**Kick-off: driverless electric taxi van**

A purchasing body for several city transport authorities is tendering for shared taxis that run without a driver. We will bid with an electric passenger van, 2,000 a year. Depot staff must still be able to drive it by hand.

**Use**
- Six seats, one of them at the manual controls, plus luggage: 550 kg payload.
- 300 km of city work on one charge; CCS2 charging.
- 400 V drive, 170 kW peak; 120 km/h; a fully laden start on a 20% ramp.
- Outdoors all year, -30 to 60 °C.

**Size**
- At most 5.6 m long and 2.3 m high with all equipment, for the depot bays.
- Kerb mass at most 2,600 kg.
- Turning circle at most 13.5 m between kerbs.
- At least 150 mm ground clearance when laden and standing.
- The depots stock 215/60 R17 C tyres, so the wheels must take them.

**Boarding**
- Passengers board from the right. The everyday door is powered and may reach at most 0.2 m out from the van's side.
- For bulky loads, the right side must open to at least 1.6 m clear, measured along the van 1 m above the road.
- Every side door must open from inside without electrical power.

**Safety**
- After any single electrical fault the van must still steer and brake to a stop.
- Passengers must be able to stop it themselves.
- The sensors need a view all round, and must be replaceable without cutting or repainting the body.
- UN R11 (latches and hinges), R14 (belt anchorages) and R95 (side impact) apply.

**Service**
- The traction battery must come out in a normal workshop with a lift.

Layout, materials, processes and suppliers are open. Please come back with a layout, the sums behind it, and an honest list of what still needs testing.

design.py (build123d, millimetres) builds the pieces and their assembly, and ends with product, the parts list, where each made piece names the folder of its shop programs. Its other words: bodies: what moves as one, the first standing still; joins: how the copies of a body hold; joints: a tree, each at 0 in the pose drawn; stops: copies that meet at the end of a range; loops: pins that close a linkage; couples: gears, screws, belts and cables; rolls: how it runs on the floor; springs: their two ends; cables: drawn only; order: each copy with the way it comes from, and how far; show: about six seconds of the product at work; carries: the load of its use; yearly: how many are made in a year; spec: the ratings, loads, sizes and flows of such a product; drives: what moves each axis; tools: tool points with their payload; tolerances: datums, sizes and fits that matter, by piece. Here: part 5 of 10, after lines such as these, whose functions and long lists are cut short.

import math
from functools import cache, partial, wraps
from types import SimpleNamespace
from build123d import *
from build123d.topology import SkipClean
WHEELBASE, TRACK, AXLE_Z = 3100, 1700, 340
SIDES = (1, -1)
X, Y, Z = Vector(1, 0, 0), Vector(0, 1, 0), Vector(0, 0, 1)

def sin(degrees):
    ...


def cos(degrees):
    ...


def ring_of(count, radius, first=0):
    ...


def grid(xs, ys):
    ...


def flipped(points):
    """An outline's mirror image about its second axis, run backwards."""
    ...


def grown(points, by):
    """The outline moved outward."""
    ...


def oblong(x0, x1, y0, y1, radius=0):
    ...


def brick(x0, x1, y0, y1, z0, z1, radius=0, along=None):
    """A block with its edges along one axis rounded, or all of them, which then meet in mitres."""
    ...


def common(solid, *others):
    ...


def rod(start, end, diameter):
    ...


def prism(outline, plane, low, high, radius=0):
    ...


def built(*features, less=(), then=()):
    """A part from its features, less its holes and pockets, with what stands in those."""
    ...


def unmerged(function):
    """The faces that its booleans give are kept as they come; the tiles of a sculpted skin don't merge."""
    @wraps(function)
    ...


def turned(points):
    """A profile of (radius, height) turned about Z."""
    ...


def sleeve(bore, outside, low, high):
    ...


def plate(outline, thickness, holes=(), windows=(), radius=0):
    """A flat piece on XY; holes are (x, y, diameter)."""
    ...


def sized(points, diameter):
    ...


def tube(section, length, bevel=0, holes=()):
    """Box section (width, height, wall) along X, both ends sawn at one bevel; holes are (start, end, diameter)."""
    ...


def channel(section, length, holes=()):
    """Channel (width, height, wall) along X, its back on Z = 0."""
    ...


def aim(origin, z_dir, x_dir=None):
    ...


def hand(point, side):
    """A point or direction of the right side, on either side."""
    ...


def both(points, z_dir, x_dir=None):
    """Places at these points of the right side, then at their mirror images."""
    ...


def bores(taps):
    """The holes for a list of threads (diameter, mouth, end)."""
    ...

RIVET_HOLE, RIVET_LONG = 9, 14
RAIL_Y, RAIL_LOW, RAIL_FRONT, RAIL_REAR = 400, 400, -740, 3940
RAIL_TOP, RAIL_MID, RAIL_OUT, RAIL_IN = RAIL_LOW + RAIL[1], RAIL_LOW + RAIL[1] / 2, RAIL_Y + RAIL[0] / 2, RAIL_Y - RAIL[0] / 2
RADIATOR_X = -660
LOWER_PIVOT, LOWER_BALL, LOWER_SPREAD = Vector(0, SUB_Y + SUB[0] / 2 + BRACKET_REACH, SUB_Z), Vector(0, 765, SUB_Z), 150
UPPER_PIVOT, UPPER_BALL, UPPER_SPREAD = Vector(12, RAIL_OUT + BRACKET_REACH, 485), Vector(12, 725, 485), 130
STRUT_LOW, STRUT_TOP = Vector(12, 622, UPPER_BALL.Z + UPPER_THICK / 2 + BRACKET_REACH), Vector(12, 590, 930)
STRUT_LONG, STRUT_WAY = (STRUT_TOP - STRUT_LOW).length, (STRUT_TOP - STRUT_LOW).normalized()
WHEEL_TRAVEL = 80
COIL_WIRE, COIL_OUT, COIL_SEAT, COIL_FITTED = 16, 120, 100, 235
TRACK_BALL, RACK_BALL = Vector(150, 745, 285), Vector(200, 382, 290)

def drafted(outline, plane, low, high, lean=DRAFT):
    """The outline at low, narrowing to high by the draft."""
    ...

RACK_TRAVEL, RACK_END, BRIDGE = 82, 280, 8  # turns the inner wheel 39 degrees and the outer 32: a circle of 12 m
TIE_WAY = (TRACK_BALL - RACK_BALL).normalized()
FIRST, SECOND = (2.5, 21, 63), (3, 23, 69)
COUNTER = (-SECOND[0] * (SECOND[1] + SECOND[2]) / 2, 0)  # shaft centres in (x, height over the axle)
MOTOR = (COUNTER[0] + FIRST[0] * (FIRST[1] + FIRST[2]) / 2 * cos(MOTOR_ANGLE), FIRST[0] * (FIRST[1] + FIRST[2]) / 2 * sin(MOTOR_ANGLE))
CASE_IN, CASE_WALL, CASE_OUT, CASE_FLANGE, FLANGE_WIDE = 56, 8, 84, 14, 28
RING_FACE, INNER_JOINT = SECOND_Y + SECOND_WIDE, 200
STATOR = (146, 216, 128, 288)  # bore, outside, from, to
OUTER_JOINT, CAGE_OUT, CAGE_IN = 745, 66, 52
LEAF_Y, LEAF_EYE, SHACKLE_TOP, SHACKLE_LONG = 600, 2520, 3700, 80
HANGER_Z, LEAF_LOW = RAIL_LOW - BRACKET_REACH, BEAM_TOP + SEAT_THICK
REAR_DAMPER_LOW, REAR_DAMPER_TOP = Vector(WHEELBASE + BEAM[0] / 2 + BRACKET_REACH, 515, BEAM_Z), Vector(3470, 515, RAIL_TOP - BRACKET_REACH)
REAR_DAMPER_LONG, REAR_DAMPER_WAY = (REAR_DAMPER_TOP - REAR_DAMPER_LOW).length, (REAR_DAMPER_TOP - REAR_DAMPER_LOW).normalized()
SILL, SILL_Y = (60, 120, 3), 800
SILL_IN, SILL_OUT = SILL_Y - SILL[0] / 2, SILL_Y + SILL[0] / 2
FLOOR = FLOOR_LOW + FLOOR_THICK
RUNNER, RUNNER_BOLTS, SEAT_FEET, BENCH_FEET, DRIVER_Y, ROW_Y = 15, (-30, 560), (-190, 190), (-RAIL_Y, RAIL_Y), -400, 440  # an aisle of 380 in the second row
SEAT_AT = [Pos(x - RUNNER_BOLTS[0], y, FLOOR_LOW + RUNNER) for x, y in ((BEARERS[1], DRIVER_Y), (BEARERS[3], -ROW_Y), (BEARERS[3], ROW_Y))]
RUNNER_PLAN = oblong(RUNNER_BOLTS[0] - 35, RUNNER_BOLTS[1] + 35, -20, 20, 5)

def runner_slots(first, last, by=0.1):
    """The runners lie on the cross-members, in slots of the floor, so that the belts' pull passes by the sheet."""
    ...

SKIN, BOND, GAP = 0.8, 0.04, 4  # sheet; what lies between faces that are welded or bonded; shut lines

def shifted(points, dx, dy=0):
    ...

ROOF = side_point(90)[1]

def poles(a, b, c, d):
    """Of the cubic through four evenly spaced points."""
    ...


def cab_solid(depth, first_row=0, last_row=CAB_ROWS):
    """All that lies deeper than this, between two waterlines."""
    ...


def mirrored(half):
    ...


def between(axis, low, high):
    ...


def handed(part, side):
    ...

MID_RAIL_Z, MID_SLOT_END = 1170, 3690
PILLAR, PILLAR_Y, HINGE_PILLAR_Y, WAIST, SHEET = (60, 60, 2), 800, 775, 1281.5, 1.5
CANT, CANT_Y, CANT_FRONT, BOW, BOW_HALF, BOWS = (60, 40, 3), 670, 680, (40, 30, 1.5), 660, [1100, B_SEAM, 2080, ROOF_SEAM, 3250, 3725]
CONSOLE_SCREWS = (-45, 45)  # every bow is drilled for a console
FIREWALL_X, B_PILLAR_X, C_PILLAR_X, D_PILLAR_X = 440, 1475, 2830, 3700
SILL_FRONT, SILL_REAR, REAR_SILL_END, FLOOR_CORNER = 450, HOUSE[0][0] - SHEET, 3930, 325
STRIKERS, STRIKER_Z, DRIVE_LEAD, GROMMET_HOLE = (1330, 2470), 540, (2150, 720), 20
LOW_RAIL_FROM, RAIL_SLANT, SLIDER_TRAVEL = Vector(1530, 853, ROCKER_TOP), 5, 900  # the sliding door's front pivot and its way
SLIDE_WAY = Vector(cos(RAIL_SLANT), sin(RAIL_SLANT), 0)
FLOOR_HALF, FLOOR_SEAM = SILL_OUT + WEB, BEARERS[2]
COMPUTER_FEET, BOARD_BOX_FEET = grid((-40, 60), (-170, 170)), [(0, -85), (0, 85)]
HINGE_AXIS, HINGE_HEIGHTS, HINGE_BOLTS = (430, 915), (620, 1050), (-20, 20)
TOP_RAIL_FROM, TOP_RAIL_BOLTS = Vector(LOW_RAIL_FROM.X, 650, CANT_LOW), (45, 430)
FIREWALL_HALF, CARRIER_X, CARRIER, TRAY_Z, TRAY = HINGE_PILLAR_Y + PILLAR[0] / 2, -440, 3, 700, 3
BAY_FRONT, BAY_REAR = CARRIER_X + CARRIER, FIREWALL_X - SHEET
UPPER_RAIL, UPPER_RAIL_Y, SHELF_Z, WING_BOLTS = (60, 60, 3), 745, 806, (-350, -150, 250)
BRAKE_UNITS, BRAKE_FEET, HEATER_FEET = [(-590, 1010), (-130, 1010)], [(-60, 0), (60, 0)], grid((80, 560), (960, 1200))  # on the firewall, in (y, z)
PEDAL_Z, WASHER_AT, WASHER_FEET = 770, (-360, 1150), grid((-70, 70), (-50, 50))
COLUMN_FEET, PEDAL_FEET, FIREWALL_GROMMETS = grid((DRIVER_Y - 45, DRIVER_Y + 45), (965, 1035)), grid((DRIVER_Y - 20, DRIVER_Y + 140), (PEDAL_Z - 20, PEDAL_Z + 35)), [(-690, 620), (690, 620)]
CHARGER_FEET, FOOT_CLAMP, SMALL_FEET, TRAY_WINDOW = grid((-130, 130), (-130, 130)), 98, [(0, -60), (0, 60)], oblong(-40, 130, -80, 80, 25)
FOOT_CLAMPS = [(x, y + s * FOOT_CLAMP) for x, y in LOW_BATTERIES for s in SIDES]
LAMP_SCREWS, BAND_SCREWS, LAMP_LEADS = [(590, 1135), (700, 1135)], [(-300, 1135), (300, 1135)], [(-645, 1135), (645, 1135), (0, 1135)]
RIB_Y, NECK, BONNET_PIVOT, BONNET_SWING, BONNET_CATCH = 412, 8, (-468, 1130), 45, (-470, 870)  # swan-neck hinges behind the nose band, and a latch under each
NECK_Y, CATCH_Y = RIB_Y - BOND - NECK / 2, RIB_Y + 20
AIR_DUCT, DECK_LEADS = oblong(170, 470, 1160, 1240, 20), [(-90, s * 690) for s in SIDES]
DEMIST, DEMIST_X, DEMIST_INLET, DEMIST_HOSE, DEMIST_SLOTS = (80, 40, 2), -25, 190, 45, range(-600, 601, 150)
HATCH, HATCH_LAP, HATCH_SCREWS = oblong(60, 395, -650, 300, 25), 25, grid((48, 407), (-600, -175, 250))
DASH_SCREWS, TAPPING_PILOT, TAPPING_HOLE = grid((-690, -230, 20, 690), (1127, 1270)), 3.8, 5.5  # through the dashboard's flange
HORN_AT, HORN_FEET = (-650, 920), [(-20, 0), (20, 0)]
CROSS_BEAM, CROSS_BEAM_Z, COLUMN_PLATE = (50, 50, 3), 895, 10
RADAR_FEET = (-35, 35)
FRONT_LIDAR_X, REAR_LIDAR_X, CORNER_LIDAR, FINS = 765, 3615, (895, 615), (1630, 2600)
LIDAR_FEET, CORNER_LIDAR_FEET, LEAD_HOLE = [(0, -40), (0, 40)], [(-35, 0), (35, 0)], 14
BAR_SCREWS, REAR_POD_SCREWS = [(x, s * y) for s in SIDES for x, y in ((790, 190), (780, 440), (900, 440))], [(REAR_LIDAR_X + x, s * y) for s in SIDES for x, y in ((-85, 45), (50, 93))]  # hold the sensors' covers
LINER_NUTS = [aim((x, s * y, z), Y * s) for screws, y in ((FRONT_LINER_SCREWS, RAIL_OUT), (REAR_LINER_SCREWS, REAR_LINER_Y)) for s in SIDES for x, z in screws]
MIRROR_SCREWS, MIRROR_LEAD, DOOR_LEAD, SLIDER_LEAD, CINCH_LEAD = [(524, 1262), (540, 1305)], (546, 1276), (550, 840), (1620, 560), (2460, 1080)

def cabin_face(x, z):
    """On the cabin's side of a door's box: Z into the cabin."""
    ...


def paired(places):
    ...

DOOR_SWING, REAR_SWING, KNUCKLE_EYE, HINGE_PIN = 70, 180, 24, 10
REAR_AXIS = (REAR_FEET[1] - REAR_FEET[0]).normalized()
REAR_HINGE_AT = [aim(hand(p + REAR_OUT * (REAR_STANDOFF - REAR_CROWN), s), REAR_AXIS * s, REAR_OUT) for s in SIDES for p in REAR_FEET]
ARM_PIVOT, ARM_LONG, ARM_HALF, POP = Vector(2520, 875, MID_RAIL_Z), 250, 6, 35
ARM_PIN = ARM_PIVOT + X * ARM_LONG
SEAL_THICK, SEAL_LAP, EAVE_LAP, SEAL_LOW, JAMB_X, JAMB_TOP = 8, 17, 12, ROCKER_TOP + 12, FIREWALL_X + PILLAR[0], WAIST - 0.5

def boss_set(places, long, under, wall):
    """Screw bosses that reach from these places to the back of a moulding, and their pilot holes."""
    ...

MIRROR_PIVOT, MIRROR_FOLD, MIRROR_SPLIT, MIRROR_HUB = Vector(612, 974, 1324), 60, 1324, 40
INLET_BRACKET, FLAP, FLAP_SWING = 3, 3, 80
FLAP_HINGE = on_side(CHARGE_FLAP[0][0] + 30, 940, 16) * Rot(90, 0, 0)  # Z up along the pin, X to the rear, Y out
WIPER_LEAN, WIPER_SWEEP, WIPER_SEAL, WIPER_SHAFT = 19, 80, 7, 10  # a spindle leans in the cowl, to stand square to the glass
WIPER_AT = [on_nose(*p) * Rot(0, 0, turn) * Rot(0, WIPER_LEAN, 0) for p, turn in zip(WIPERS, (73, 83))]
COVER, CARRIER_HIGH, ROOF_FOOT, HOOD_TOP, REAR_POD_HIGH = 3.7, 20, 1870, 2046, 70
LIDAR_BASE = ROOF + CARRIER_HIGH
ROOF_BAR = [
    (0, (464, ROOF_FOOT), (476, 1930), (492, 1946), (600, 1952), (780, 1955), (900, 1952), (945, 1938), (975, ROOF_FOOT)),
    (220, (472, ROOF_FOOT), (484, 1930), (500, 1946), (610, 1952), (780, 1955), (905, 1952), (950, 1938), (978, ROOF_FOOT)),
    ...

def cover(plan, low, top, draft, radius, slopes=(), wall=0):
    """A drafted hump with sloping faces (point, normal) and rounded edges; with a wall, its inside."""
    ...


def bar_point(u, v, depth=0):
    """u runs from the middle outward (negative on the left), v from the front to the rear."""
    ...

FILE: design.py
@cache
@unmerged
def roof_bar(depth=0):
    """With the front lidar's hood, down to a flat foot inside the roof."""
    wide, long = len(ROOF_BAR) - 1, len(ROOF_BAR[0]) - 2
    edge = lambda u, v, du, dv: poles(*(bar_point(u + du * k / 3, v + dv * k / 3, depth) for k in range(4)))
    tiles = [Face.make_bezier_surface([poles(*column) for column in zip(*(edge(u, v + k / 3, 1, 0) for k in range(4)))]) for u in range(-wide, wide) for v in range(long)]
    rim = [edge(u, v, 1, 0) for u in range(-wide, wide) for v in (0, long)] + [edge(u, v, 0, 1) for u in (-wide, wide) for v in range(long)]
    under = [[Vector(p.X, p.Y, ROOF_FOOT - 30) for p in side] for side in rim]
    foot = Face(Wire([Edge.make_bezier(*side) for side in under]))
    return Solid(Shell([*tiles, *(Face.make_bezier_surface(list(pair)) for pair in zip(rim, under)), foot])) + front_hood(depth)


def front_hood(wall=0):
    plan = shifted([(-224, -146, 128), (150, -116, 70), (150, 116, 70), (-224, 146, 128)], FRONT_LIDAR_X)
    return cover(plan, ROOF - 10, HOOD_TOP, 9, 25, [((FRONT_LIDAR_X + 18, 0, HOOD_TOP), (sin(42), 0, cos(42)))], wall)


def lidar_hood(wall=0):
    """The low pod at the tail."""
    plan = shifted([(-150, -100, 60), (150, -116, 70), (150, 116, 70), (-150, 100, 60)], REAR_LIDAR_X)
    return cover(plan, ROOF - 2, ROOF + REAR_POD_HIGH, 16, 20, [((REAR_LIDAR_X - 15, 0, ROOF + REAR_POD_HIGH), (-sin(24), 0, cos(24)))], wall)


def roof_under():
    return cab_solid(-BOND, 18)


HOOD_WINDOW, POD_WINDOW, REAR_WINDOW = oblong(-98, 98, 1962, 2018, 12), oblong(828, 954, 1946, 2000, 12), oblong(-62, 62, ROOF + 12, ROOF + 48, 10)
SENSOR_PANE, SENSOR_LAP = 1.5, 4


def hood_window(by=0):
    return prism(grown(HOOD_WINDOW, by), Plane.YZ, 400, FRONT_LIDAR_X - 120)


def pod_window(side=1, by=0):
    return prism(grown(POD_WINDOW, by), Plane.XZ, *sorted((-side * 690, -side * 900)))


def rear_window(by=0):
    return prism(grown(REAR_WINDOW, by), Plane.YZ, REAR_LIDAR_X + 100, REAR_LIDAR_X + 300)


def cover_bosses(points, inside):
    """They stand on the roof, on butyl washers, for screws from the cabin."""
    return boss_set([Pos(x, y, ROOF) for x, y in points], 70, inside, COVER)


@cache
@unmerged
def make_sensor_plinth():
    cones, pilots = cover_bosses(BAR_SCREWS, roof_bar)
    shell = built(roof_bar(), less=[roof_bar(COVER), roof_under(), hood_window(), *map(pod_window, SIDES)])
    return built(shell, *cones, less=pilots)


@cache
def make_lidar_hood():
    cones, pilots = cover_bosses(REAR_POD_SCREWS, lidar_hood)
    return built(built(lidar_hood(), less=[lidar_hood(COVER), rear_window(), between("z", 0, ROOF + BOND)]), *cones, less=pilots)


@cache
def make_hood_pane():
    """Bonded on over the window's rim, as are the pods'."""
    return built((front_hood(-SENSOR_PANE) & hood_window(SENSOR_LAP)) - front_hood(-BOND))


@cache
@unmerged
def make_pod_pane(side):
    return handed(built((roof_bar(-SENSOR_PANE) & pod_window(1, SENSOR_LAP)) - roof_bar(-BOND)), side)


@cache
def make_rear_pod_pane():
    return built((lidar_hood(-SENSOR_PANE) & rear_window(SENSOR_LAP)) - lidar_hood(-BOND))


@cache
def make_lidar_carrier():
    return plate(oblong(-70, 30, -58, 58, 12), CARRIER_HIGH, [*sized(LIDAR_FEET, 10), (0, 0, LEAD_HOLE + 3)])


LIDAR_TAPS, CORNER_LIDAR_TAPS = ([(6, (x, y, 0), (x, y, 16)) for x, y in feet] for feet in (LIDAR_FEET, CORNER_LIDAR_FEET))
LIDAR_AT, REAR_LIDAR_AT = Pos(FRONT_LIDAR_X, 0, LIDAR_BASE), Pos(REAR_LIDAR_X, 0, ROOF)
CORNER_LIDAR_AT = [Pos(CORNER_LIDAR[0], s * CORNER_LIDAR[1], ROOF) * Rot(0, 0, 90 - 90 * s) for s in SIDES]


@cache
def make_lidar():
    lenses = [rod((-175, y, 28), (-181, y, 28), 16) for y in (-36, 0, 36)]
    return built(brick(-177, 25, -62, 62, 0, 68, 14, Axis.Z), *lenses, less=[brick(-182, -175, -46, 46, 42, 62), *bores(LIDAR_TAPS)])


@cache
def make_rear_lidar():
    return built(brick(-20, 115, -54, 54, 0, 50, 12, Axis.Z), *(rod((113, y, 30), (121, y, 30), 20) for y in (-28, 28)), less=bores(LIDAR_TAPS))


@cache
def make_corner_lidar():
    return built(brick(-52, 52, -22, 64, 0, 66, 10, Axis.Z), *(rod((x, 62, 42), (x, 72, 42), 24) for x in (-24, 24)), less=bores(CORNER_LIDAR_TAPS))


FIN_THREAD = [(14, (0, 0, 0), (0, 0, -12))]


@cache
def make_antenna_fin():
    return built(cover(oblong(-105, 50, -30, 30, 22), 0, 50, 10, 8, [((0, 0, 50), (-sin(20), 0, cos(20)))]), rod(*FIN_THREAD[0][1:], 14))


# ---------------------------------------------------------------- traction battery under the floor

PACK_FRONT, PACK_REAR, PACK_HALF, PACK_LOW, PACK_TUBE, PACK_FLOOR, PACK_LID = 600, 2400, 700, 205, (40, 180, 3), 4, 1.5
PACK_TOP, PACK_MID, PACK_RAIL_Y = PACK_LOW + PACK_TUBE[1], PACK_LOW + PACK_TUBE[1] / 2, PACK_HALF - PACK_TUBE[0] / 2
HANGER, HANGER_FROM, HANGER_LONG, HANGER_BOLTS, SILL_BAR = (120, 60, 8), 650, 1700, range(700, 2301, 400), 12
LID_SCREWS, END_SCREWS = range(650, 2351, 170), range(-510, 511, 170)
LID_HOLES = [*grid(LID_SCREWS, (PACK_RAIL_Y, -PACK_RAIL_Y)), *((x, y) for x in (PACK_FRONT + PACK_TUBE[0] / 2, PACK_REAR - PACK_TUBE[0] / 2) for y in END_SCREWS)]
SERVICE_PLUG, PACK_VENT = 150, -150  # in the rear rail
PACK_PORTS, PORT_Z, PORT_HOLE, SPINE_HOLES = (-560, -120, -60, 60, 120, 560), 325, 24, [(710, 365), (750, 365), (2342, 365), (2342, 235)]
PACK_BOXES, PACK_BOX_FEET = [(670, 330), (670, -330)], [(55, -100), (55, 100)]  # contactors, controller
COLD_PLATE, MODULE, MODULES_FROM, MODULE_PITCH, MODULE_Y = 8, (380, 610, 155), 790, 388, 340


@cache
def make_battery_side_rail():
    top = PACK_TUBE[1] / 2
    return tube(PACK_TUBE, PACK_REAR - PACK_FRONT, holes=[((x - PACK_FRONT, 0, top), (x - PACK_FRONT, 0, top - 5), RIVET_HOLE) for x in LID_SCREWS])


def battery_end(ports=()):
    half, wall = PACK_HALF - PACK_TUBE[0], PACK_TUBE[0] / 2
    nuts = [((half + y, 0, PACK_TUBE[1] / 2), (half + y, 0, PACK_TUBE[1] / 2 - 5), RIVET_HOLE) for y in END_SCREWS]
    return tube(PACK_TUBE, 2 * half, holes=[((half + y, -wall, PORT_Z - PACK_MID), (half + y, wall, PORT_Z - PACK_MID), PORT_HOLE + 0.5) for y in ports] + nuts)


@cache
def make_battery_front_rail():
    return battery_end(PACK_PORTS)


@cache
def make_battery_rear_rail():
    return battery_end((SERVICE_PLUG, PACK_VENT))


@cache
def make_battery_spine():
    wall, start = PACK_TUBE[0] / 2, PACK_FRONT + PACK_TUBE[0]
    return tube(PACK_TUBE, PACK_REAR - start - PACK_TUBE[0], holes=[((x - start, -wall, z - PACK_MID), (x - start, wall, z - PACK_MID), PORT_HOLE) for x, z in SPINE_HOLES])


@cache
def make_battery_floor():
    return plate(oblong(PACK_FRONT, PACK_REAR, -PACK_HALF, PACK_HALF, 8), PACK_FLOOR, sized([p for at in PACK_BOXES for p in shifted(PACK_BOX_FEET, *at)], 7))


@cache
def make_battery_lid():
    return plate(oblong(PACK_FRONT, PACK_REAR, 1 - PACK_HALF, PACK_HALF - 1, 8), PACK_LID, sized(LID_HOLES, 7))


PORT_NUT, PORT_END, POWER_PORT, SHORT_PORT = 7, -PACK_TUBE[0] - 11, 55, 32
PORT_THREAD, PORT_NUT_THREAD = [(PORT_HOLE, (0, 0, 4 - PACK_TUBE[0]), (0, 0, PORT_END))], [(PORT_HOLE, (0, 0, 0), (0, 0, PORT_NUT))]


def front_ports(*ys):
    return [aim((PACK_FRONT, y, PORT_Z), -X, Y) for y in ys]

REAR_PORTS = [aim((PACK_REAR, y, PORT_Z), X, Y) for y in (SERVICE_PLUG, PACK_VENT)]
PORTS = front_ports(*PACK_PORTS) + REAR_PORTS


@cache
def make_port_fitting(body, long, bore=0):
    """Its flange, with an O-ring in its face, seals on the outside of the pack's rail; a nut inside draws it tight. The ring is not drawn."""
    return turned([(bore / 2, PORT_END), (PORT_HOLE / 2, PORT_END), (PORT_HOLE / 2, 0), (20, 0), (20, 5), (body / 2, 5), (body / 2, long, 1.5), (bore / 2, long)])


@cache
def make_port_nut():
    return plate(ring_of(6, 15 / cos(30)), PORT_NUT, [(0, 0, PORT_HOLE)])


@cache
def make_battery_hanger():
    wide, high, wall = HANGER
    holes = [rod((x - HANGER_FROM, SILL_Y - PACK_HALF, 0), (x - HANGER_FROM, SILL_Y - PACK_HALF, wall), 11) for x in HANGER_BOLTS]
    return built(prism([(0, 0), (wide, 0), (wide, wall), (wall, wall), (wall, high), (0, high)], Plane.YZ, 0, HANGER_LONG), less=holes)


@cache
def make_sill_bar():
    return plate(oblong(HANGER_FROM, HANGER_FROM + HANGER_LONG, -20, 20, 5), SILL_BAR, [(x, 0, 10) for x in HANGER_BOLTS])


@cache
def make_cold_plate():
    return built(brick(0, 3 * MODULE_PITCH + MODULE[0], -MODULE[1] / 2, MODULE[1] / 2, 0, COLD_PLATE, 10, Axis.Z))


@cache
def make_battery_module():
    long, wide, high = MODULE
    seams = [brick(0, long, y - 1, y + 1, high - 3, high) for y in range(-266, 267, 38)]
    return built(brick(0, long, -wide / 2, wide / 2, 0, high, 6, Axis.Z), less=seams, then=[rod((x, 0, high - 4), (x, 0, high + 6), 20) for x in (25, long - 25)])


@cache
def make_contactor_box():
    return built(brick(0, 110, -160, 160, 0, 90, 8, Axis.Z), *(rod((55, y, 88), (55, y, 125), 56) for y in (-90, 0, 90)), less=bores(feet(PACK_BOX_FEET)))


@cache
def make_battery_controller():
    return built(brick(0, 110, -120, 120, 0, 40, 6, Axis.Z), brick(30, 80, -90, 90, 38, 58, 3), less=bores(feet(PACK_BOX_FEET)))


# ---------------------------------------------------------------- equipment, screwed on from behind its sheet

def feet(points, d=6):
    return [(d, (x, y, 0), (x, y, 2 * d + 2)) for x, y in points]


def ribbed(long, wide, high, count):
    """A case with cooling ribs, standing on XY."""
    return [brick(-long / 2, long / 2, -wide / 2, wide / 2, 0, high, 10, Axis.Z), *(brick(12 - long / 2, long / 2 - 12, y - 3, y + 3, high - 1, high + 12) for y in ((k - (count - 1) / 2) * wide / (count + 1) for k in range(count)))]


def on_tray(*points):
    return [Pos(x, y, TRAY_Z + TRAY) for x, y in points]


def on_firewall(y, z):
    """In the motor bay: Z forward, Y up."""
    return aim((BAY_REAR, y, z), -X, -Y)


@cache
def make_charger():
    return built(*ribbed(320, 320, 115, 9), *(rod((155, y, 60), (185, y, 60), 34) for y in (-100, 0, 100)), less=bores(feet(CHARGER_FEET)))


LEDGE, CLAMP_HIGH = 10.5, 16


@cache
def make_low_voltage_battery():
    """Size L2, with the hold-down ledges B13 of EN 50342."""
    ledges = [brick(-30.1, 30.1, s * 82, s * 90, LEDGE, 45) for s in SIDES]
    return built(brick(-121, 121, -87.5, 87.5, 0, 175, 6, Axis.Z), *(rod((x, 55, 170), (x, 55, 190), 18) for x in (-90, 90)), less=ledges)


@cache
def make_foot_clamp():
    section = [(82.5, LEDGE), (87.6, LEDGE), (87.6, 0), (110, 0), (110, CLAMP_HIGH), (82.5, CLAMP_HIGH)]
    return built(prism(shifted(section, -FOOT_CLAMP), Plane.YZ, -30, 30), less=[rod((0, 0, 0), (0, 0, CLAMP_HIGH), 7)])


@cache
def make_compressor():
    return built(brick(-40, 40, -80, 80, 0, 30, 8, Axis.Z), rod((0, -105, 80), (0, 105, 80), 120), brick(-50, 50, -100, -20, 120, 160, 8), less=bores(feet(SMALL_FEET)))


@cache
def make_coolant_pump():
    return built(brick(-35, 35, -80, 80, 0, 20, 8, Axis.Z), rod((0, 0, 18), (0, 0, 100), 80), brick(-60, 60, -90, 90, 95, 215, 25), rod((0, 40, 210), (0, 40, 235), 55), less=bores(feet(SMALL_FEET)))


@cache
def make_brake_unit():
    return built(brick(-80, 80, -70, 70, 0, 120, 8, Axis.Z), rod((-30, -10, 118), (-30, -10, 200), 90), brick(-60, 60, 68, 130, 30, 130, 15), less=bores(feet(BRAKE_FEET)))


HEATER_AT = (320, 1080)
HEATER_TAPS = feet([(HEATER_AT[0] - y, z - HEATER_AT[1]) for y, z in HEATER_FEET])


@cache
def make_cabin_air_unit():
    """Draws 300 m3/h through the filter in its blower's eye, and blows through the firewall into the dashboard, and through a hose to the windscreen."""
    outlet = prism([(HEATER_AT[0] - y, z - HEATER_AT[1], r) for y, z, r in AIR_DUCT], Plane.XY, 0, 60)
    return built(brick(-280, 280, -145, 175, 0, 210, 40, Axis.Z), rod((-140, 10, 205), (-140, 10, 300), 240), less=[outlet, rod((HEATER_AT[0] - DEMIST_INLET, -20, 190), (HEATER_AT[0] - DEMIST_INLET, -20, 210), DEMIST_HOSE), rod((-140, 10, 270), (-140, 10, 300), 170), *bores(HEATER_TAPS)])


@cache
def make_washer_bottle():
    return built(brick(-105, 105, -65, 75, 0, 170, 20, Axis.Z), rod((0, 70, 110), (0, 105, 110), 55), less=bores(feet(WASHER_FEET)))


@cache
def make_horn():
    return built(brick(-32, 32, -14, 14, 0, 18, 6, Axis.Z), turned([(0, 16), (45, 16), (45, 30, 6), (30, 34), (30, 42), (0, 42)]), less=bores(feet(HORN_FEET)))


THERMAL_FEET = grid((190, 310), (262, 335))  # under the tray
THERMAL_TAPS = [(6, (x, y, TRAY_Z), (x, y, TRAY_Z - 14)) for x, y in THERMAL_FEET]


@cache
def make_thermal_module():
    """Keeps the battery on a loop of its own, which it chills or heats; its valve joins that to the drive's loop in mild weather."""
    return built(brick(170, 330, 170, 350, TRAY_Z - 130, TRAY_Z - 18, 10, Axis.Z), *(rod((x, y, TRAY_Z - 20), (x, y, TRAY_Z), 20) for x, y in THERMAL_FEET), less=bores(THERMAL_TAPS))


@cache
def make_radiator():
    x, half = RADIATOR_X, RAIL_IN - 10
    ears = [brick(x - 18, x + 18, s * (half - 5), s * (RAIL_Y + 18), RAIL_TOP, RAIL_TOP + 6) for s in SIDES]
    fins = [brick(x - 26, x - 20, 40 - half, half - 40, z, z + 8) for z in range(310, 810, 25)]
    fan = aim((x, 0, 560), X) * sleeve(400, 420, 20, 75)
    blades = [aim((x + 50, 0, 560), X) * Rot(0, 0, 72 * k) * Rot(25, 0, 0) * brick(40, 204, -35, 35, -2, 2) for k in range(5)]
    return built(brick(x - 25, x + 25, -half, half, 290, 830, 10, Axis.Z), *ears, fan, rod((x + 20, 0, 560), (x + 85, 0, 560), 130), *blades, less=[*fins, *(rod((x, s * RAIL_Y, RAIL_TOP), (x, s * RAIL_Y, RAIL_TOP + 6), 7) for s in SIDES)])


RADAR_AT = [aim((RAIL_FRONT - SILL[0], 0, RAIL_MID), -X, Y), aim((RAIL_REAR + SILL[0], 0, RAIL_MID), X, Y)]
RADAR_TAPS = feet([(x, 0) for x in RADAR_FEET])


@cache
def make_radar():
    return built(brick(-55, 55, -42, 42, 0, 28, 8, Axis.Z), less=bores(RADAR_TAPS))


@cache
def make_computer():
    return built(*ribbed(170, 420, 190, 13), less=[*(brick(-86, -78, y - 25, y + 25, 40, 80) for y in (-120, 0, 120)), *bores(feet(COMPUTER_FEET))])

BOARD, BOARD_THICK, BOARD_HOLES, BOARD_Z = (80, 120), 1.6, grid((-35, 35), (-55, 0, 55)), 12
TERMINALS, TERMINAL_X, TERMINAL_Z = (-41, -27, -13, 13, 27, 41), -32, BOARD_Z + 7  # supply, front, rear and side sensors, stop button, contactors
BOX_HIGH, BOX_LID, BOX_SCREWS = 48, 3, grid((-47, 47), (-92, 92))
BOX_TAPS = feet(BOARD_BOX_FEET) + [(3, (x, y, BOARD_Z), (x, y, 3)) for x, y in BOARD_HOLES] + [(4, (x, y, BOX_HIGH), (x, y, BOX_HIGH - 12)) for x, y in BOX_SCREWS]


@cache
def make_supply_board():
    return plate(oblong(-BOARD[0] / 2, BOARD[0] / 2, -BOARD[1] / 2, BOARD[1] / 2), BOARD_THICK, sized(BOARD_HOLES, 3.2))


@cache
def make_board_box():
    posts = [rod((x, y, 2), (x, y, z), d) for points, z, d in ((BOARD_HOLES, BOARD_Z, 7), (BOX_SCREWS, BOX_HIGH, 12), (BOARD_BOX_FEET, 18, 14)) for x, y in points]
    tub = built(brick(-55, 55, -100, 100, 0, BOX_HIGH, 8, Axis.Z), less=[brick(-52, 52, -97, 97, 3, BOX_HIGH, 5, Axis.Z)])
    return built(tub, *posts, less=[*bores(BOX_TAPS), *(rod((-56, y, TERMINAL_Z), (-50, y, TERMINAL_Z), 11) for y in TERMINALS)])


@cache
def make_board_box_lid():
    return plate(oblong(-55, 55, -100, 100, 8), BOX_LID, sized(BOX_SCREWS, 4.5))


# ---------------------------------------------------------------- cabin: a driver's seat, two seats and a bench for three

SEAT_FOOT, SEAT_WIDE, BENCH_WIDE, CUSHION, RECLINE = 8, 500, 1340, 330, 16


@cache
def make_seat_runner():
    return plate(RUNNER_PLAN, RUNNER, [(x, 0, 12) for x in RUNNER_BOLTS])


BACK_AT, SEAT_SLIDE, SEAT_RECLINE, SLIDE_HIGH = Pos(456, 0, CUSHION - 40) * Rot(0, RECLINE, 0), (-40, 120), (-10, 20), 40
# Upholstery lies along X with its face toward Z. A pad is what its side view (x, z), plan (x, how far inside the seat's edge) and section have in common; bolsters rise along its edges.
CUSHION_PAD = [(0, -122, 50), (0, 4, 55), (330, -32, 900), (490, -38, 35), (490, -122, 25)], [(0, 22, 85), (240, -3, 1500), (490, 16, 40)], [(34, -70), (44, 14, 50), (260, 34, 600), (468, -4, 45), (476, -70)]
BACK_PAD = [(0, -46, 30), (0, 42, 30), (170, 64, 400), (360, 36, 900), (672, 34, 36), (672, -36, 26), (260, -64, 2500)], [(0, 26, 40), (230, -3, 1200), (570, 36, 300), (672, 92, 70)], [(22, 0), (36, 66, 40), (240, 124, 380), (520, 62, 500), (610, 24), (610, 0)]
HEAD_PAD = [(704, -34, 24), (704, 60, 34), (796, 76, 200), (886, 42, 36), (886, -34, 26)], [(704, 140, 42), (790, 120, 170), (886, 148, 52)], None


def padding(pad, half):
    (side, plan, bolster), low = pad, min(z for _, z, _ in pad[0])
    edge = [(x, half - inside, r) for x, inside, r in plan]
    wide, outline = max(y for _, y, _ in edge), prism(edge + [(x, -y, r) for x, y, r in edge[::-1]], Plane.XY, -200, 200)
    middle = common(prism(side, Plane.XZ, -half - 9, half + 9), outline, prism(oblong(-wide, wide, low - 1, max(z for _, z, _ in side) + 6, 45), Plane.YZ, -9, 900))
    if not bolster:
        return [middle]
    foot, top = bolster[0][1] - 1, max(p[1] for p in bolster)
    section = [(0.42 * half, foot), (0.82 * half, top + 12, 26), (half - 5, top - 40, 60), (half - 5, foot)]
    return [middle, *(common(prism(bolster, Plane.XZ, -half - 9, half + 9), prism(points, Plane.YZ, -9, 900), Pos(0, -2 * s) * outline) for s, points in zip(SIDES, (section, flipped(section))))]


def cushion(half):
    return [Pos(0, 0, CUSHION) * part for part in padding(CUSHION_PAD, half)]


def back_rest(half):
    """With its head rest on two rods."""
    rods = [BACK_AT * rod((0, dy, 650), (0, dy, 730), 12) for dy in (-60, 60)]
    return [BACK_AT * Rot(0, -90, 0) * part for part in padding(BACK_PAD, half) + padding(HEAD_PAD, SEAT_WIDE / 2)] + rods


def seat_legs(legs, low):
    outline, window = [(20, low), (510, low), (450, CUSHION - 110), (70, CUSHION - 110)], [(95, low + 40), (435, low + 40), (400, CUSHION - 165), (120, CUSHION - 165)]
    return [prism(outline, Plane.XZ, -y - 12, 12 - y) - prism(window, Plane.XZ, -y - 12, 12 - y) for y in legs]


def seat_feet(legs):
    return [brick(RUNNER_BOLTS[0] - 20, RUNNER_BOLTS[1] + 20, y - 18, y + 18, 0, SEAT_FOOT) - [rod((x, y, 0), (x, y, SEAT_FOOT), 13.5) for x in RUNNER_BOLTS] for y in legs]


def seat(half, legs, places):
    """A cushion, back and head rest at each place, on a leg over each runner."""
    beams = [brick(x, x + 40, min(*legs, *places) - 12, max(*legs, *places) + 12, CUSHION - 140, CUSHION - 105) for x in (90, 380)]
    return built(*(Pos(0, y) * part for y in places for part in cushion(half) + back_rest(half)), *seat_legs(legs, 2), *seat_feet(legs), *beams)


@cache
def make_seat():
    return seat(SEAT_WIDE / 2, SEAT_FEET, [0])


@cache
def make_bench():
    return seat(BENCH_WIDE / 6 - 1, BENCH_FEET, [k * BENCH_WIDE / 3 for k in (-1, 0, 1)])


SEAT_SHOE = (150, 390)  # the part of each upper rail that runs in the lower one
RECLINER = BACK_AT * Rot(-90, 0, 0)  # Z along its pivot


@cache
def make_seat_rails():
    """The driver's seat slides in these two slotted rails."""
    (front, rear), first, last = SEAT_SHOE, *SEAT_SLIDE
    rails = [brick(0, RUNNER_BOLTS[1] - 25, y - 18, y + 18, 2, SLIDE_HIGH) for y in SEAT_FEET]
    slots = [brick(front + first, rear + last, y - w, y + w, 12, top) for y in SEAT_FEET for w, top in ((12.1, 30), (5.1, SLIDE_HIGH))]
    return built(*rails, *seat_feet(SEAT_FEET), brick(40, 80, *SEAT_FEET, 12, 30), less=slots)


@cache
def make_driver_cushion():
    half = SEAT_WIDE / 2
    shoes = [brick(*SEAT_SHOE, y - w, y + w, 12.1, top) for y in SEAT_FEET for w, top in ((12, 29.9), (5, SLIDE_HIGH + 5))]
    cheeks = [RECLINER * rod((0, 0, s * (half - 12)), (0, 0, s * half), 90) for s in SIDES] + [brick(330, 456, s * (half - 40), s * half, CUSHION - 120, CUSHION - 70) for s in SIDES]
    room = [RECLINER * rod((0, 0, 12 - half), (0, 0, half - 12), 170), RECLINER * rod((0, 0, -half), (0, 0, half), 20.1)]
    return built(*cushion(half), *seat_legs(SEAT_FEET, SLIDE_HIGH + 1), *shoes, *cheeks, less=room)


@cache
def make_driver_back():
    half = SEAT_WIDE / 2
    over_cushion = BACK_AT * prism([(-40, -10), (-40, 30), (-130, 135), (-130, -10)], Plane.XZ, -half, half)
    barrel = [RECLINER * rod((0, 0, 12.1 - half), (0, 0, half - 12.1), 90), RECLINER * rod((0, 0, -half), (0, 0, half), 20)]
    return built(*back_rest(half), less=[over_cushion, *(BACK_AT * brick(-130, 70, s * (half - 12.1), s * half, -10, 130) for s in SIDES)], then=barrel)


DASH, DASH_WALL, DASH_DEEP, DASH_FLANGE = oblong(-715, 715, 1135, 1262, 45), 2, 130, 15
DASH_FACE, SCREEN_SCREWS, STOP_AT, STOP_HOLE, AIR_VENTS = FIREWALL_X + DASH_DEEP, [(-40, 1200), (40, 1200)], (-230, 1200), 22, mirrored([(y, 1200) for y in range(290, 651, 50)])
DASH_HOLES = [*sized(SCREEN_SCREWS, 7), (0, 1200, LEAD_HOLE), (*STOP_AT, STOP_HOLE + 0.5), *sized(AIR_VENTS, 40)]


def dash_hump(wall=0):
    hump = drafted(grown(DASH, -wall / cos(8)), Plane.YZ, FIREWALL_X, DASH_FACE - wall, 8)
    return hump.fillet(20 - wall, hump.edges().group_by(Axis.X)[-1])


@cache
def make_dashboard():
    flange = prism(grown([p[:2] for p in DASH], DASH_FLANGE), Plane.YZ, FIREWALL_X, FIREWALL_X + DASH_WALL)
    return built(dash_hump(), flange, less=[dash_hump(DASH_WALL), *(rod((DASH_FACE - 5, y, z), (DASH_FACE + 1, y, z), d) for y, z, d in DASH_HOLES), *(rod((FIREWALL_X, y, z), (FIREWALL_X + DASH_WALL, y, z), TAPPING_HOLE) for y, z in DASH_SCREWS)])


def in_cabin(x, y, z):
    """Z to the rear, Y up."""
    return aim((x, y, z), X, Y)


@cache
def make_display():
    return built(brick(-60, 60, -25, 25, 0, 22, 8, Axis.Z), brick(-180, 180, -80, 140, 20, 34, 10, Axis.Z), less=bores(feet([(y, 0) for y, _ in SCREEN_SCREWS])))


@cache
def make_stop_button():
    return turned([(0, -45), (STOP_HOLE / 2 - 1, -45), (STOP_HOLE / 2 - 1, -14), (STOP_HOLE / 2, -14), (STOP_HOLE / 2, 0), (15, 0), (15, 10), (10, 10), (10, 18), (20, 18), (20, 28, 6), (0, 30)])


STOP_THREAD = {"d": STOP_HOLE, "pitch": 1.5, "from": [0, 0, -DASH_WALL], "to": [0, 0, -14]}
COLUMN_RAKE, COLUMN_LONG, WHEEL_RIM = 33, 400, 185  # leaves 180 between the cushion and the rim
COLUMN_FROM = Vector(FIREWALL_X + COLUMN_PLATE, DRIVER_Y, 1000)
COLUMN_AT = aim(COLUMN_FROM, (cos(COLUMN_RAKE), 0, sin(COLUMN_RAKE)), Y)
COLUMN_TAPS = [(8, (COLUMN_FROM.X, y, z), (COLUMN_FROM.X + 18, y, z)) for y, z in COLUMN_FEET]


@cache
def make_steering_column():
    x, y, z = COLUMN_FROM
    body = COLUMN_AT * turned([(0, 30), (45, 30), (45, 130), (28, 140), (28, 300), (48, 320), (48, COLUMN_LONG - 5), (43, COLUMN_LONG), (10.05, COLUMN_LONG), (10.05, COLUMN_LONG - 50), (0, COLUMN_LONG - 50)])
    stalks = COLUMN_AT * rod((-160, 0, COLUMN_LONG - 60), (160, 0, COLUMN_LONG - 60), 16)
    return built(brick(x, x + 55, y - 62, y + 62, z - 52, z + 62, 10, Axis.X), body, stalks, less=bores(COLUMN_TAPS))


@cache
def make_steering_wheel():
    rim = turned(shifted(ring_of(10, 16), WHEEL_RIM - 16, COLUMN_LONG + 50))
    spokes = [brick(-WHEEL_RIM + 20, WHEEL_RIM - 20, -10, 25, COLUMN_LONG + 42, COLUMN_LONG + 58), brick(-20, 20, 20 - WHEEL_RIM, 0, COLUMN_LONG + 43, COLUMN_LONG + 57)]
    return built(rim, *spokes, brick(-70, 70, -55, 55, COLUMN_LONG + 0.1, COLUMN_LONG + 75, 25), rod((0, 0, COLUMN_LONG - 49.9), (0, 0, COLUMN_LONG + 5), 20))


PEDAL_TAPS = feet([(y - DRIVER_Y, z - PEDAL_Z) for y, z in PEDAL_FEET], 8)


@cache
def make_pedals():
    arms = [part for x, wide in ((0, 45), (125, 25)) for part in (rod((x, 10, 40), (x, -100, 130), 16), Pos(x, -105, 135) * Rot(-35, 0, 0) * brick(-wide, wide, -35, 35, -6, 6, 8, Axis.Z))]
    return built(brick(-45, 165, -35, 50, 0, 60, 10, Axis.Z), *arms, less=bores(PEDAL_TAPS))


DUCT, DUCT_Y, DUCT_FROM, DUCT_TO, MAT = (70, 20, 2), 733, 700, 2520, 3


@cache
def make_harness_duct():
    """The tread strip along each edge of the floor, over the harness."""
    return channel(DUCT, DUCT_TO - DUCT_FROM)


@cache
def make_floor_mat():
    half = DUCT_Y - DUCT[0] / 2 - 1
    return plate(oblong(JAMB_X + 20, SILL_REAR - 10, -half, half, 20), MAT, windows=runner_slots(1, 6, 2))


CONSOLES, CONSOLE_WALL = (BOWS[2], BOWS[4]), 4  # over the second and the third row


@cache
def make_rider_console():
    """Under a roof bow: stop button, help call and reading lamps."""
    return built(brick(-45, 45, -130, 130, -22, 0, 20, Axis.Z), rod((0, 0, -20), (0, 0, -32), 40), less=[*(rod((0, s * 85, -22), (0, s * 85, -19), 40) for s in SIDES), *(rod((0, y, -22), (0, y, top), d) for y in CONSOLE_SCREWS for top, d in ((0, TAPPING_HOLE), (-CONSOLE_WALL, 12)))])


@cache
def make_grommet(hole, bore, long):
    """Its neck is moulded over size, and its flange lies on the wall at z = 0."""
    neck = 1.03 * hole / 2
    return turned([(bore / 2, -2), (hole / 2 + 3, -2), (hole / 2 + 3, 0), (neck, 0), (neck, long), (bore / 2, long)])


FIREWALL_WAYS, FLOOR_WAYS, ROOF_WAYS = [(0, -11, 14), (-14, 0, 6), (14, 0, 6), (-6, 13, 6), (6, 13, 6)], [(0, -6, 5), (0, 6, 5)], [(0, -3, 5), (0, 3, 5)]  # one for each lead


def make_sealing_grommet(hole, ways, long):
    return built(make_grommet(hole, 0, long), less=[rod((x, y, -2), (x, y, long), d) for x, y, d in ways])


LEAD_GROMMETS = [*paired([cabin_face(*DOOR_LEAD) * Rot(180, 0, 0)]), *(cabin_face(*p) * Rot(180, 0, 0) for p in (SLIDER_LEAD, CINCH_LEAD)), *(aim((BAY_FRONT, y, z), -X) for y, z in LAMP_LEADS),
                 *(Pos(x, y, WAIST - SHEET) for x, y in DECK_LEADS), aim((FIREWALL_X, 0, 1200), -X), aim((*DRIVE_LEAD, FLOOR), -Z), aim((DRIVE_LEAD[0], FLOOR_HALF, STRIKER_Z), -Y)]
RIVET_NUTS = [*both([(RADIATOR_X, RAIL_Y, RAIL_TOP)], Z), *both([(x, UPPER_RAIL_Y, SHELF_Z) for x in WING_BOLTS], -Z),
              *(aim(TOP_RAIL_FROM + SLIDE_WAY * along, -Z) for along in TOP_RAIL_BOLTS), *on_tray(*FOOT_CLAMPS), *(Pos(x, y, WAIST) for x, y in HATCH_SCREWS), *LINER_NUTS]


# ---------------------------------------------------------------- joints

def joint(name, kind, on, moves, at, axis, span=None, **more):
    return {"name": name, "type": kind, "on": on, "moves": moves, "at": list(at), "axis": list(axis), **({"range": span} if span else {}), **more}


def corner_joints(word, s):
    """Wishbones, steering, half-shaft and wheels of one side."""
    n, at = lambda part: f"{word} {part}", lambda p: hand(p, s)
    inner, outer = (0, s * INNER_JOINT, AXLE_Z), (0, s * OUTER_JOINT, AXLE_Z)
    return [
        joint(n("suspension"), "hinge", "body", n("lower arm"), at(LOWER_PIVOT), X * s, [-LOWER_SWING, LOWER_SWING]),
        joint(n("upper arm"), "hinge", "body", n("upper arm"), at(UPPER_PIVOT), X * s),
        joint(n("steering pivot"), "ball", n("lower arm"), n("knuckle"), at(LOWER_BALL), at(UPPER_BALL - LOWER_BALL).normalized()),
        joint(n("tie rod"), "ball", "rack", n("tie rod"), at(RACK_BALL), at(TIE_WAY)),
        joint(n("damper eye"), "hinge", n("upper arm"), n("damper"), at(STRUT_LOW), X),
        joint(n("damper"), "slide", n("damper"), n("damper rod"), at(STRUT_LOW + STRUT_WAY * 200), at(STRUT_WAY)),
        joint(n("front wheel"), "hinge", n("knuckle"), n("front wheel"), (0, s * TRACK / 2, AXLE_Z), -Y),
        joint(n("output"), "hinge", "body", n("output"), (0, s * CASE_IN, AXLE_Z), -Y),
        joint(n("inner joint pitch"), "hinge", n("output"), n("inner cage"), inner, X),
        joint(n("inner joint yaw"), "hinge", n("inner cage"), n("shaft"), inner, Z),
        joint(n("plunge"), "slide", n("shaft"), n("sleeve"), (0, s * (INNER_JOINT + 245), AXLE_Z), Y * s),
        joint(n("outer joint yaw"), "hinge", n("sleeve"), n("outer cage"), outer, Z),
        joint(n("rear wheel"), "hinge", "rear axle", n("rear wheel"), (WHEELBASE, s * TRACK / 2, AXLE_Z), -Y),
        joint(n("rear damper eye"), "hinge", "rear axle", n("rear damper"), at(REAR_DAMPER_LOW), Y),
        joint(n("rear damper"), "slide", n("rear damper"), n("rear damper rod"), at(REAR_DAMPER_LOW + REAR_DAMPER_WAY * 200), at(REAR_DAMPER_WAY))]


def corner_loops(word, s):
    n, at = lambda part: f"{word} {part}", lambda p: list(hand(p, s))
    return [
        {"between": [n("upper arm"), n("knuckle")], "at": at(UPPER_BALL), "axis": [0, 0, 1], "type": "ball"},
        {"between": [n("tie rod"), n("knuckle")], "at": at(TRACK_BALL), "axis": [0, 0, 1], "type": "ball"},
        {"between": [n("damper rod"), "body"], "at": at(STRUT_TOP), "axis": [1, 0, 0]},
        {"between": [n("outer cage"), n("front wheel")], "at": at((0, OUTER_JOINT, AXLE_Z)), "axis": [1, 0, 0]},
        {"between": [n("rear damper rod"), "body"], "at": at(REAR_DAMPER_TOP), "axis": [0, 1, 0]}]


HANDS = (("right", 1), ("left", -1))
LOWER_SWING = round(math.degrees(math.asin(WHEEL_TRAVEL / (LOWER_BALL.Y - LOWER_PIVOT.Y))), 1)
AXLE_SWING = round(math.degrees(math.asin(WHEEL_TRAVEL / (WHEELBASE - LEAF_EYE))), 1)
CHASSIS_JOINTS = [
    joint("steering", "slide", "body", "rack", (RACK_BALL.X, 0, RACK_BALL.Z), Y, [-RACK_TRAVEL, RACK_TRAVEL]),
    joint("rear suspension", "hinge", "body", "rear axle", (LEAF_EYE, LEAF_Y, HANGER_Z), -Y, [-AXLE_SWING, AXLE_SWING]),
    joint("differential", "hinge", "body", "differential", (0, 0, AXLE_Z), -Y),
    joint("countershaft", "hinge", "body", "countershaft", (COUNTER[0], 0, AXLE_Z + COUNTER[1]), -Y),
    joint("rotor", "hinge", "body", "rotor", (MOTOR[0], STATOR[2], AXLE_Z + MOTOR[1]), -Y),
    *(j for word, s in HANDS for j in corner_joints(word, s))]
CHASSIS_LOOPS = [loop for word, s in HANDS for loop in corner_loops(word, s)]
COUPLES = [
    *({"follows": f"{word} output", "drive": "differential", "ratio": 1, "between": [f"Differential output-{k}", "Differential case-1"], "unit": True} for k, (word, _) in enumerate(HANDS, 1)),
    {"follows": "countershaft", "drive": "differential", "ratio": -SECOND[2] / SECOND[1], "between": ["Countershaft-1", "Ring gear-1"]},
    {"follows": "rotor", "drive": "countershaft", "ratio": -FIRST[2] / FIRST[1], "between": ["Motor pinion-1", "Counter wheel-1"]}]
SPRINGS = [
    *({"copy": f"Coil spring-{k}", "from": [f"{word} damper", list(hand(STRUT_LOW + STRUT_WAY * COIL_SEAT, s))], "to": [f"{word} damper rod", list(hand(STRUT_LOW + STRUT_WAY * (COIL_SEAT + COIL_FITTED), s))]} for k, (word, s) in enumerate(HANDS, 1)),
    *({"copy": f"Leaf spring-{k}", "from": ["rear axle", [LEAF_EYE, s * LEAF_Y, HANGER_Z]], "to": ["body", [SHACKLE_TOP, s * LEAF_Y, HANGER_Z - SHACKLE_LONG]]} for k, (word, s) in enumerate(HANDS, 1))]
CHASSIS_DRIVES = [
    {"joint": "differential", "by": ["Motor stator-1", "Motor rotor-1"], "rated": 1300, "peak": 3000, "speed": 6300},  # 135 km/h; the parking brake is in the rear calipers
    {"joint": "steering", "by": ["Steering rack housing-1", "Steering rack bar-1"], "rated": 6000, "peak": 12000, "speed": 75}]
ROLLS = {"along": [-1, 0, 0], "wheels": [[f"{word} {end} wheel", f"Tyre-{2 * k + i}"] for k, (word, _) in enumerate(HANDS) for i, end in enumerate(("front", "rear"), 1)]}


def door_joints(word, s, k):
    return [
        joint(f"{word} door", "hinge", "body", f"{word} door", (HINGE_AXIS[0], s * HINGE_AXIS[1], HINGE_HEIGHTS[0]), Z * s, [0, DOOR_SWING], holds_by=[f"Door hinge tongue-{k}", f"Door hinge fork-{k}"]),
        joint(f"{word} rear door", "hinge", "body", f"{word} rear door", REAR_HINGE_AT[k - 1].position, hand(REAR_AXIS, s) * s, [0, REAR_SWING], holds_by=[f"Rear hinge tongue-{k}", f"Rear hinge fork-{k}"],
              **({"after": {"right rear door": REAR_SWING}} if s < 0 else {})),
        joint(f"{word} mirror", "hinge", f"{word} door", f"{word} mirror", hand(MIRROR_PIVOT, s), Z * -s, [0, MIRROR_FOLD], holds_by=[f"{word.title()} mirror-1", f"{word.title()} mirror foot-1"])]


WHEEL_LOCK, WIPER_NAMES = 540, ("left wiper", "right wiper")
BODY_JOINTS = [
    *door_joints("right", 1, 1), *door_joints("left", -1, 3),
    joint("door slide", "slide", "body", "door carriage", LOW_RAIL_FROM + Z * 15, SLIDE_WAY, [0, SLIDER_TRAVEL], after={"door cinch": POP}),
    joint("door pivot", "hinge", "door carriage", "sliding door", LOW_RAIL_FROM + Z * 60, Z),
    joint("door cinch", "hinge", "sliding door", "door arm", ARM_PIVOT, -Z, [0, POP]),
    joint("middle carriage", "slide", "body", "middle carriage", (ARM_PIN.X, SILL_OUT + 10, MID_RAIL_Z), X),
    *(joint(name, "hinge", "body", name, (at * Pos(0, 0, 5)).position, -at.z_axis.direction, [0, WIPER_SWEEP], **more) for name, at, more in zip(WIPER_NAMES, WIPER_AT, ({}, {"after": {"left wiper": WIPER_SWEEP}}))),  # the wipers sweep in step, the left one leading
    joint("steering wheel", "hinge", "body", "steering wheel", (COLUMN_AT * Pos(0, 0, COLUMN_LONG - 25)).position, COLUMN_AT.z_axis.direction, [-WHEEL_LOCK, WHEEL_LOCK]),
    joint("bonnet", "hinge", "body", "bonnet", (BONNET_PIVOT[0], NECK_Y, BONNET_PIVOT[1]), Y, [0, BONNET_SWING], holds_by=["Bonnet hinge neck-1", "Bonnet hinge-1"]),
    joint("charge flap", "hinge", "body", "charge flap", FLAP_HINGE.position, -FLAP_HINGE.z_axis.direction, [0, FLAP_SWING], holds_by=["Charge flap-1", "Charge port-1"]),
    joint("seat slide", "slide", "body", "driver seat", (SEAT_AT[0] * Pos(SEAT_SHOE[0], SEAT_FEET[0], SLIDE_HIGH / 2)).position, X, list(SEAT_SLIDE), holds_by=["Driver seat cushion-1", "Driver seat rails-1"]),
    joint("seat recline", "hinge", "driver seat", "driver seat back", (SEAT_AT[0] * RECLINER).position, Y, list(SEAT_RECLINE), holds_by=["Driver seat back-1", "Driver seat cushion-1"])]
BODY_LOOPS = [{"between": ["door arm", "middle carriage"], "at": list(ARM_PIN), "axis": [0, 0, 1]}]
STOPS = [
    *({"joint": f"{word} {door}", "at": at, "between": [f"{hinge} hinge tongue-{k}", f"{hinge} hinge fork-{k}"]} for word, k in (("right", 1), ("left", 3)) for door, hinge, swing in (("door", "Door", DOOR_SWING), ("rear door", "Rear", REAR_SWING)) for at in (0, swing)),
    *({"joint": "door slide", "at": at, "between": ["Door carriage-1", "Door drive rail-1"]} for at in (0, SLIDER_TRAVEL)),
    *({"joint": f"{word} mirror", "at": at, "between": [f"{word.title()} mirror-1", f"{word.title()} mirror foot-1"]} for word, _ in HANDS for at in (0, MIRROR_FOLD)),
    *({"joint": "seat slide", "at": at, "between": ["Driver seat cushion-1", "Driver seat rails-1"]} for at in SEAT_SLIDE)]
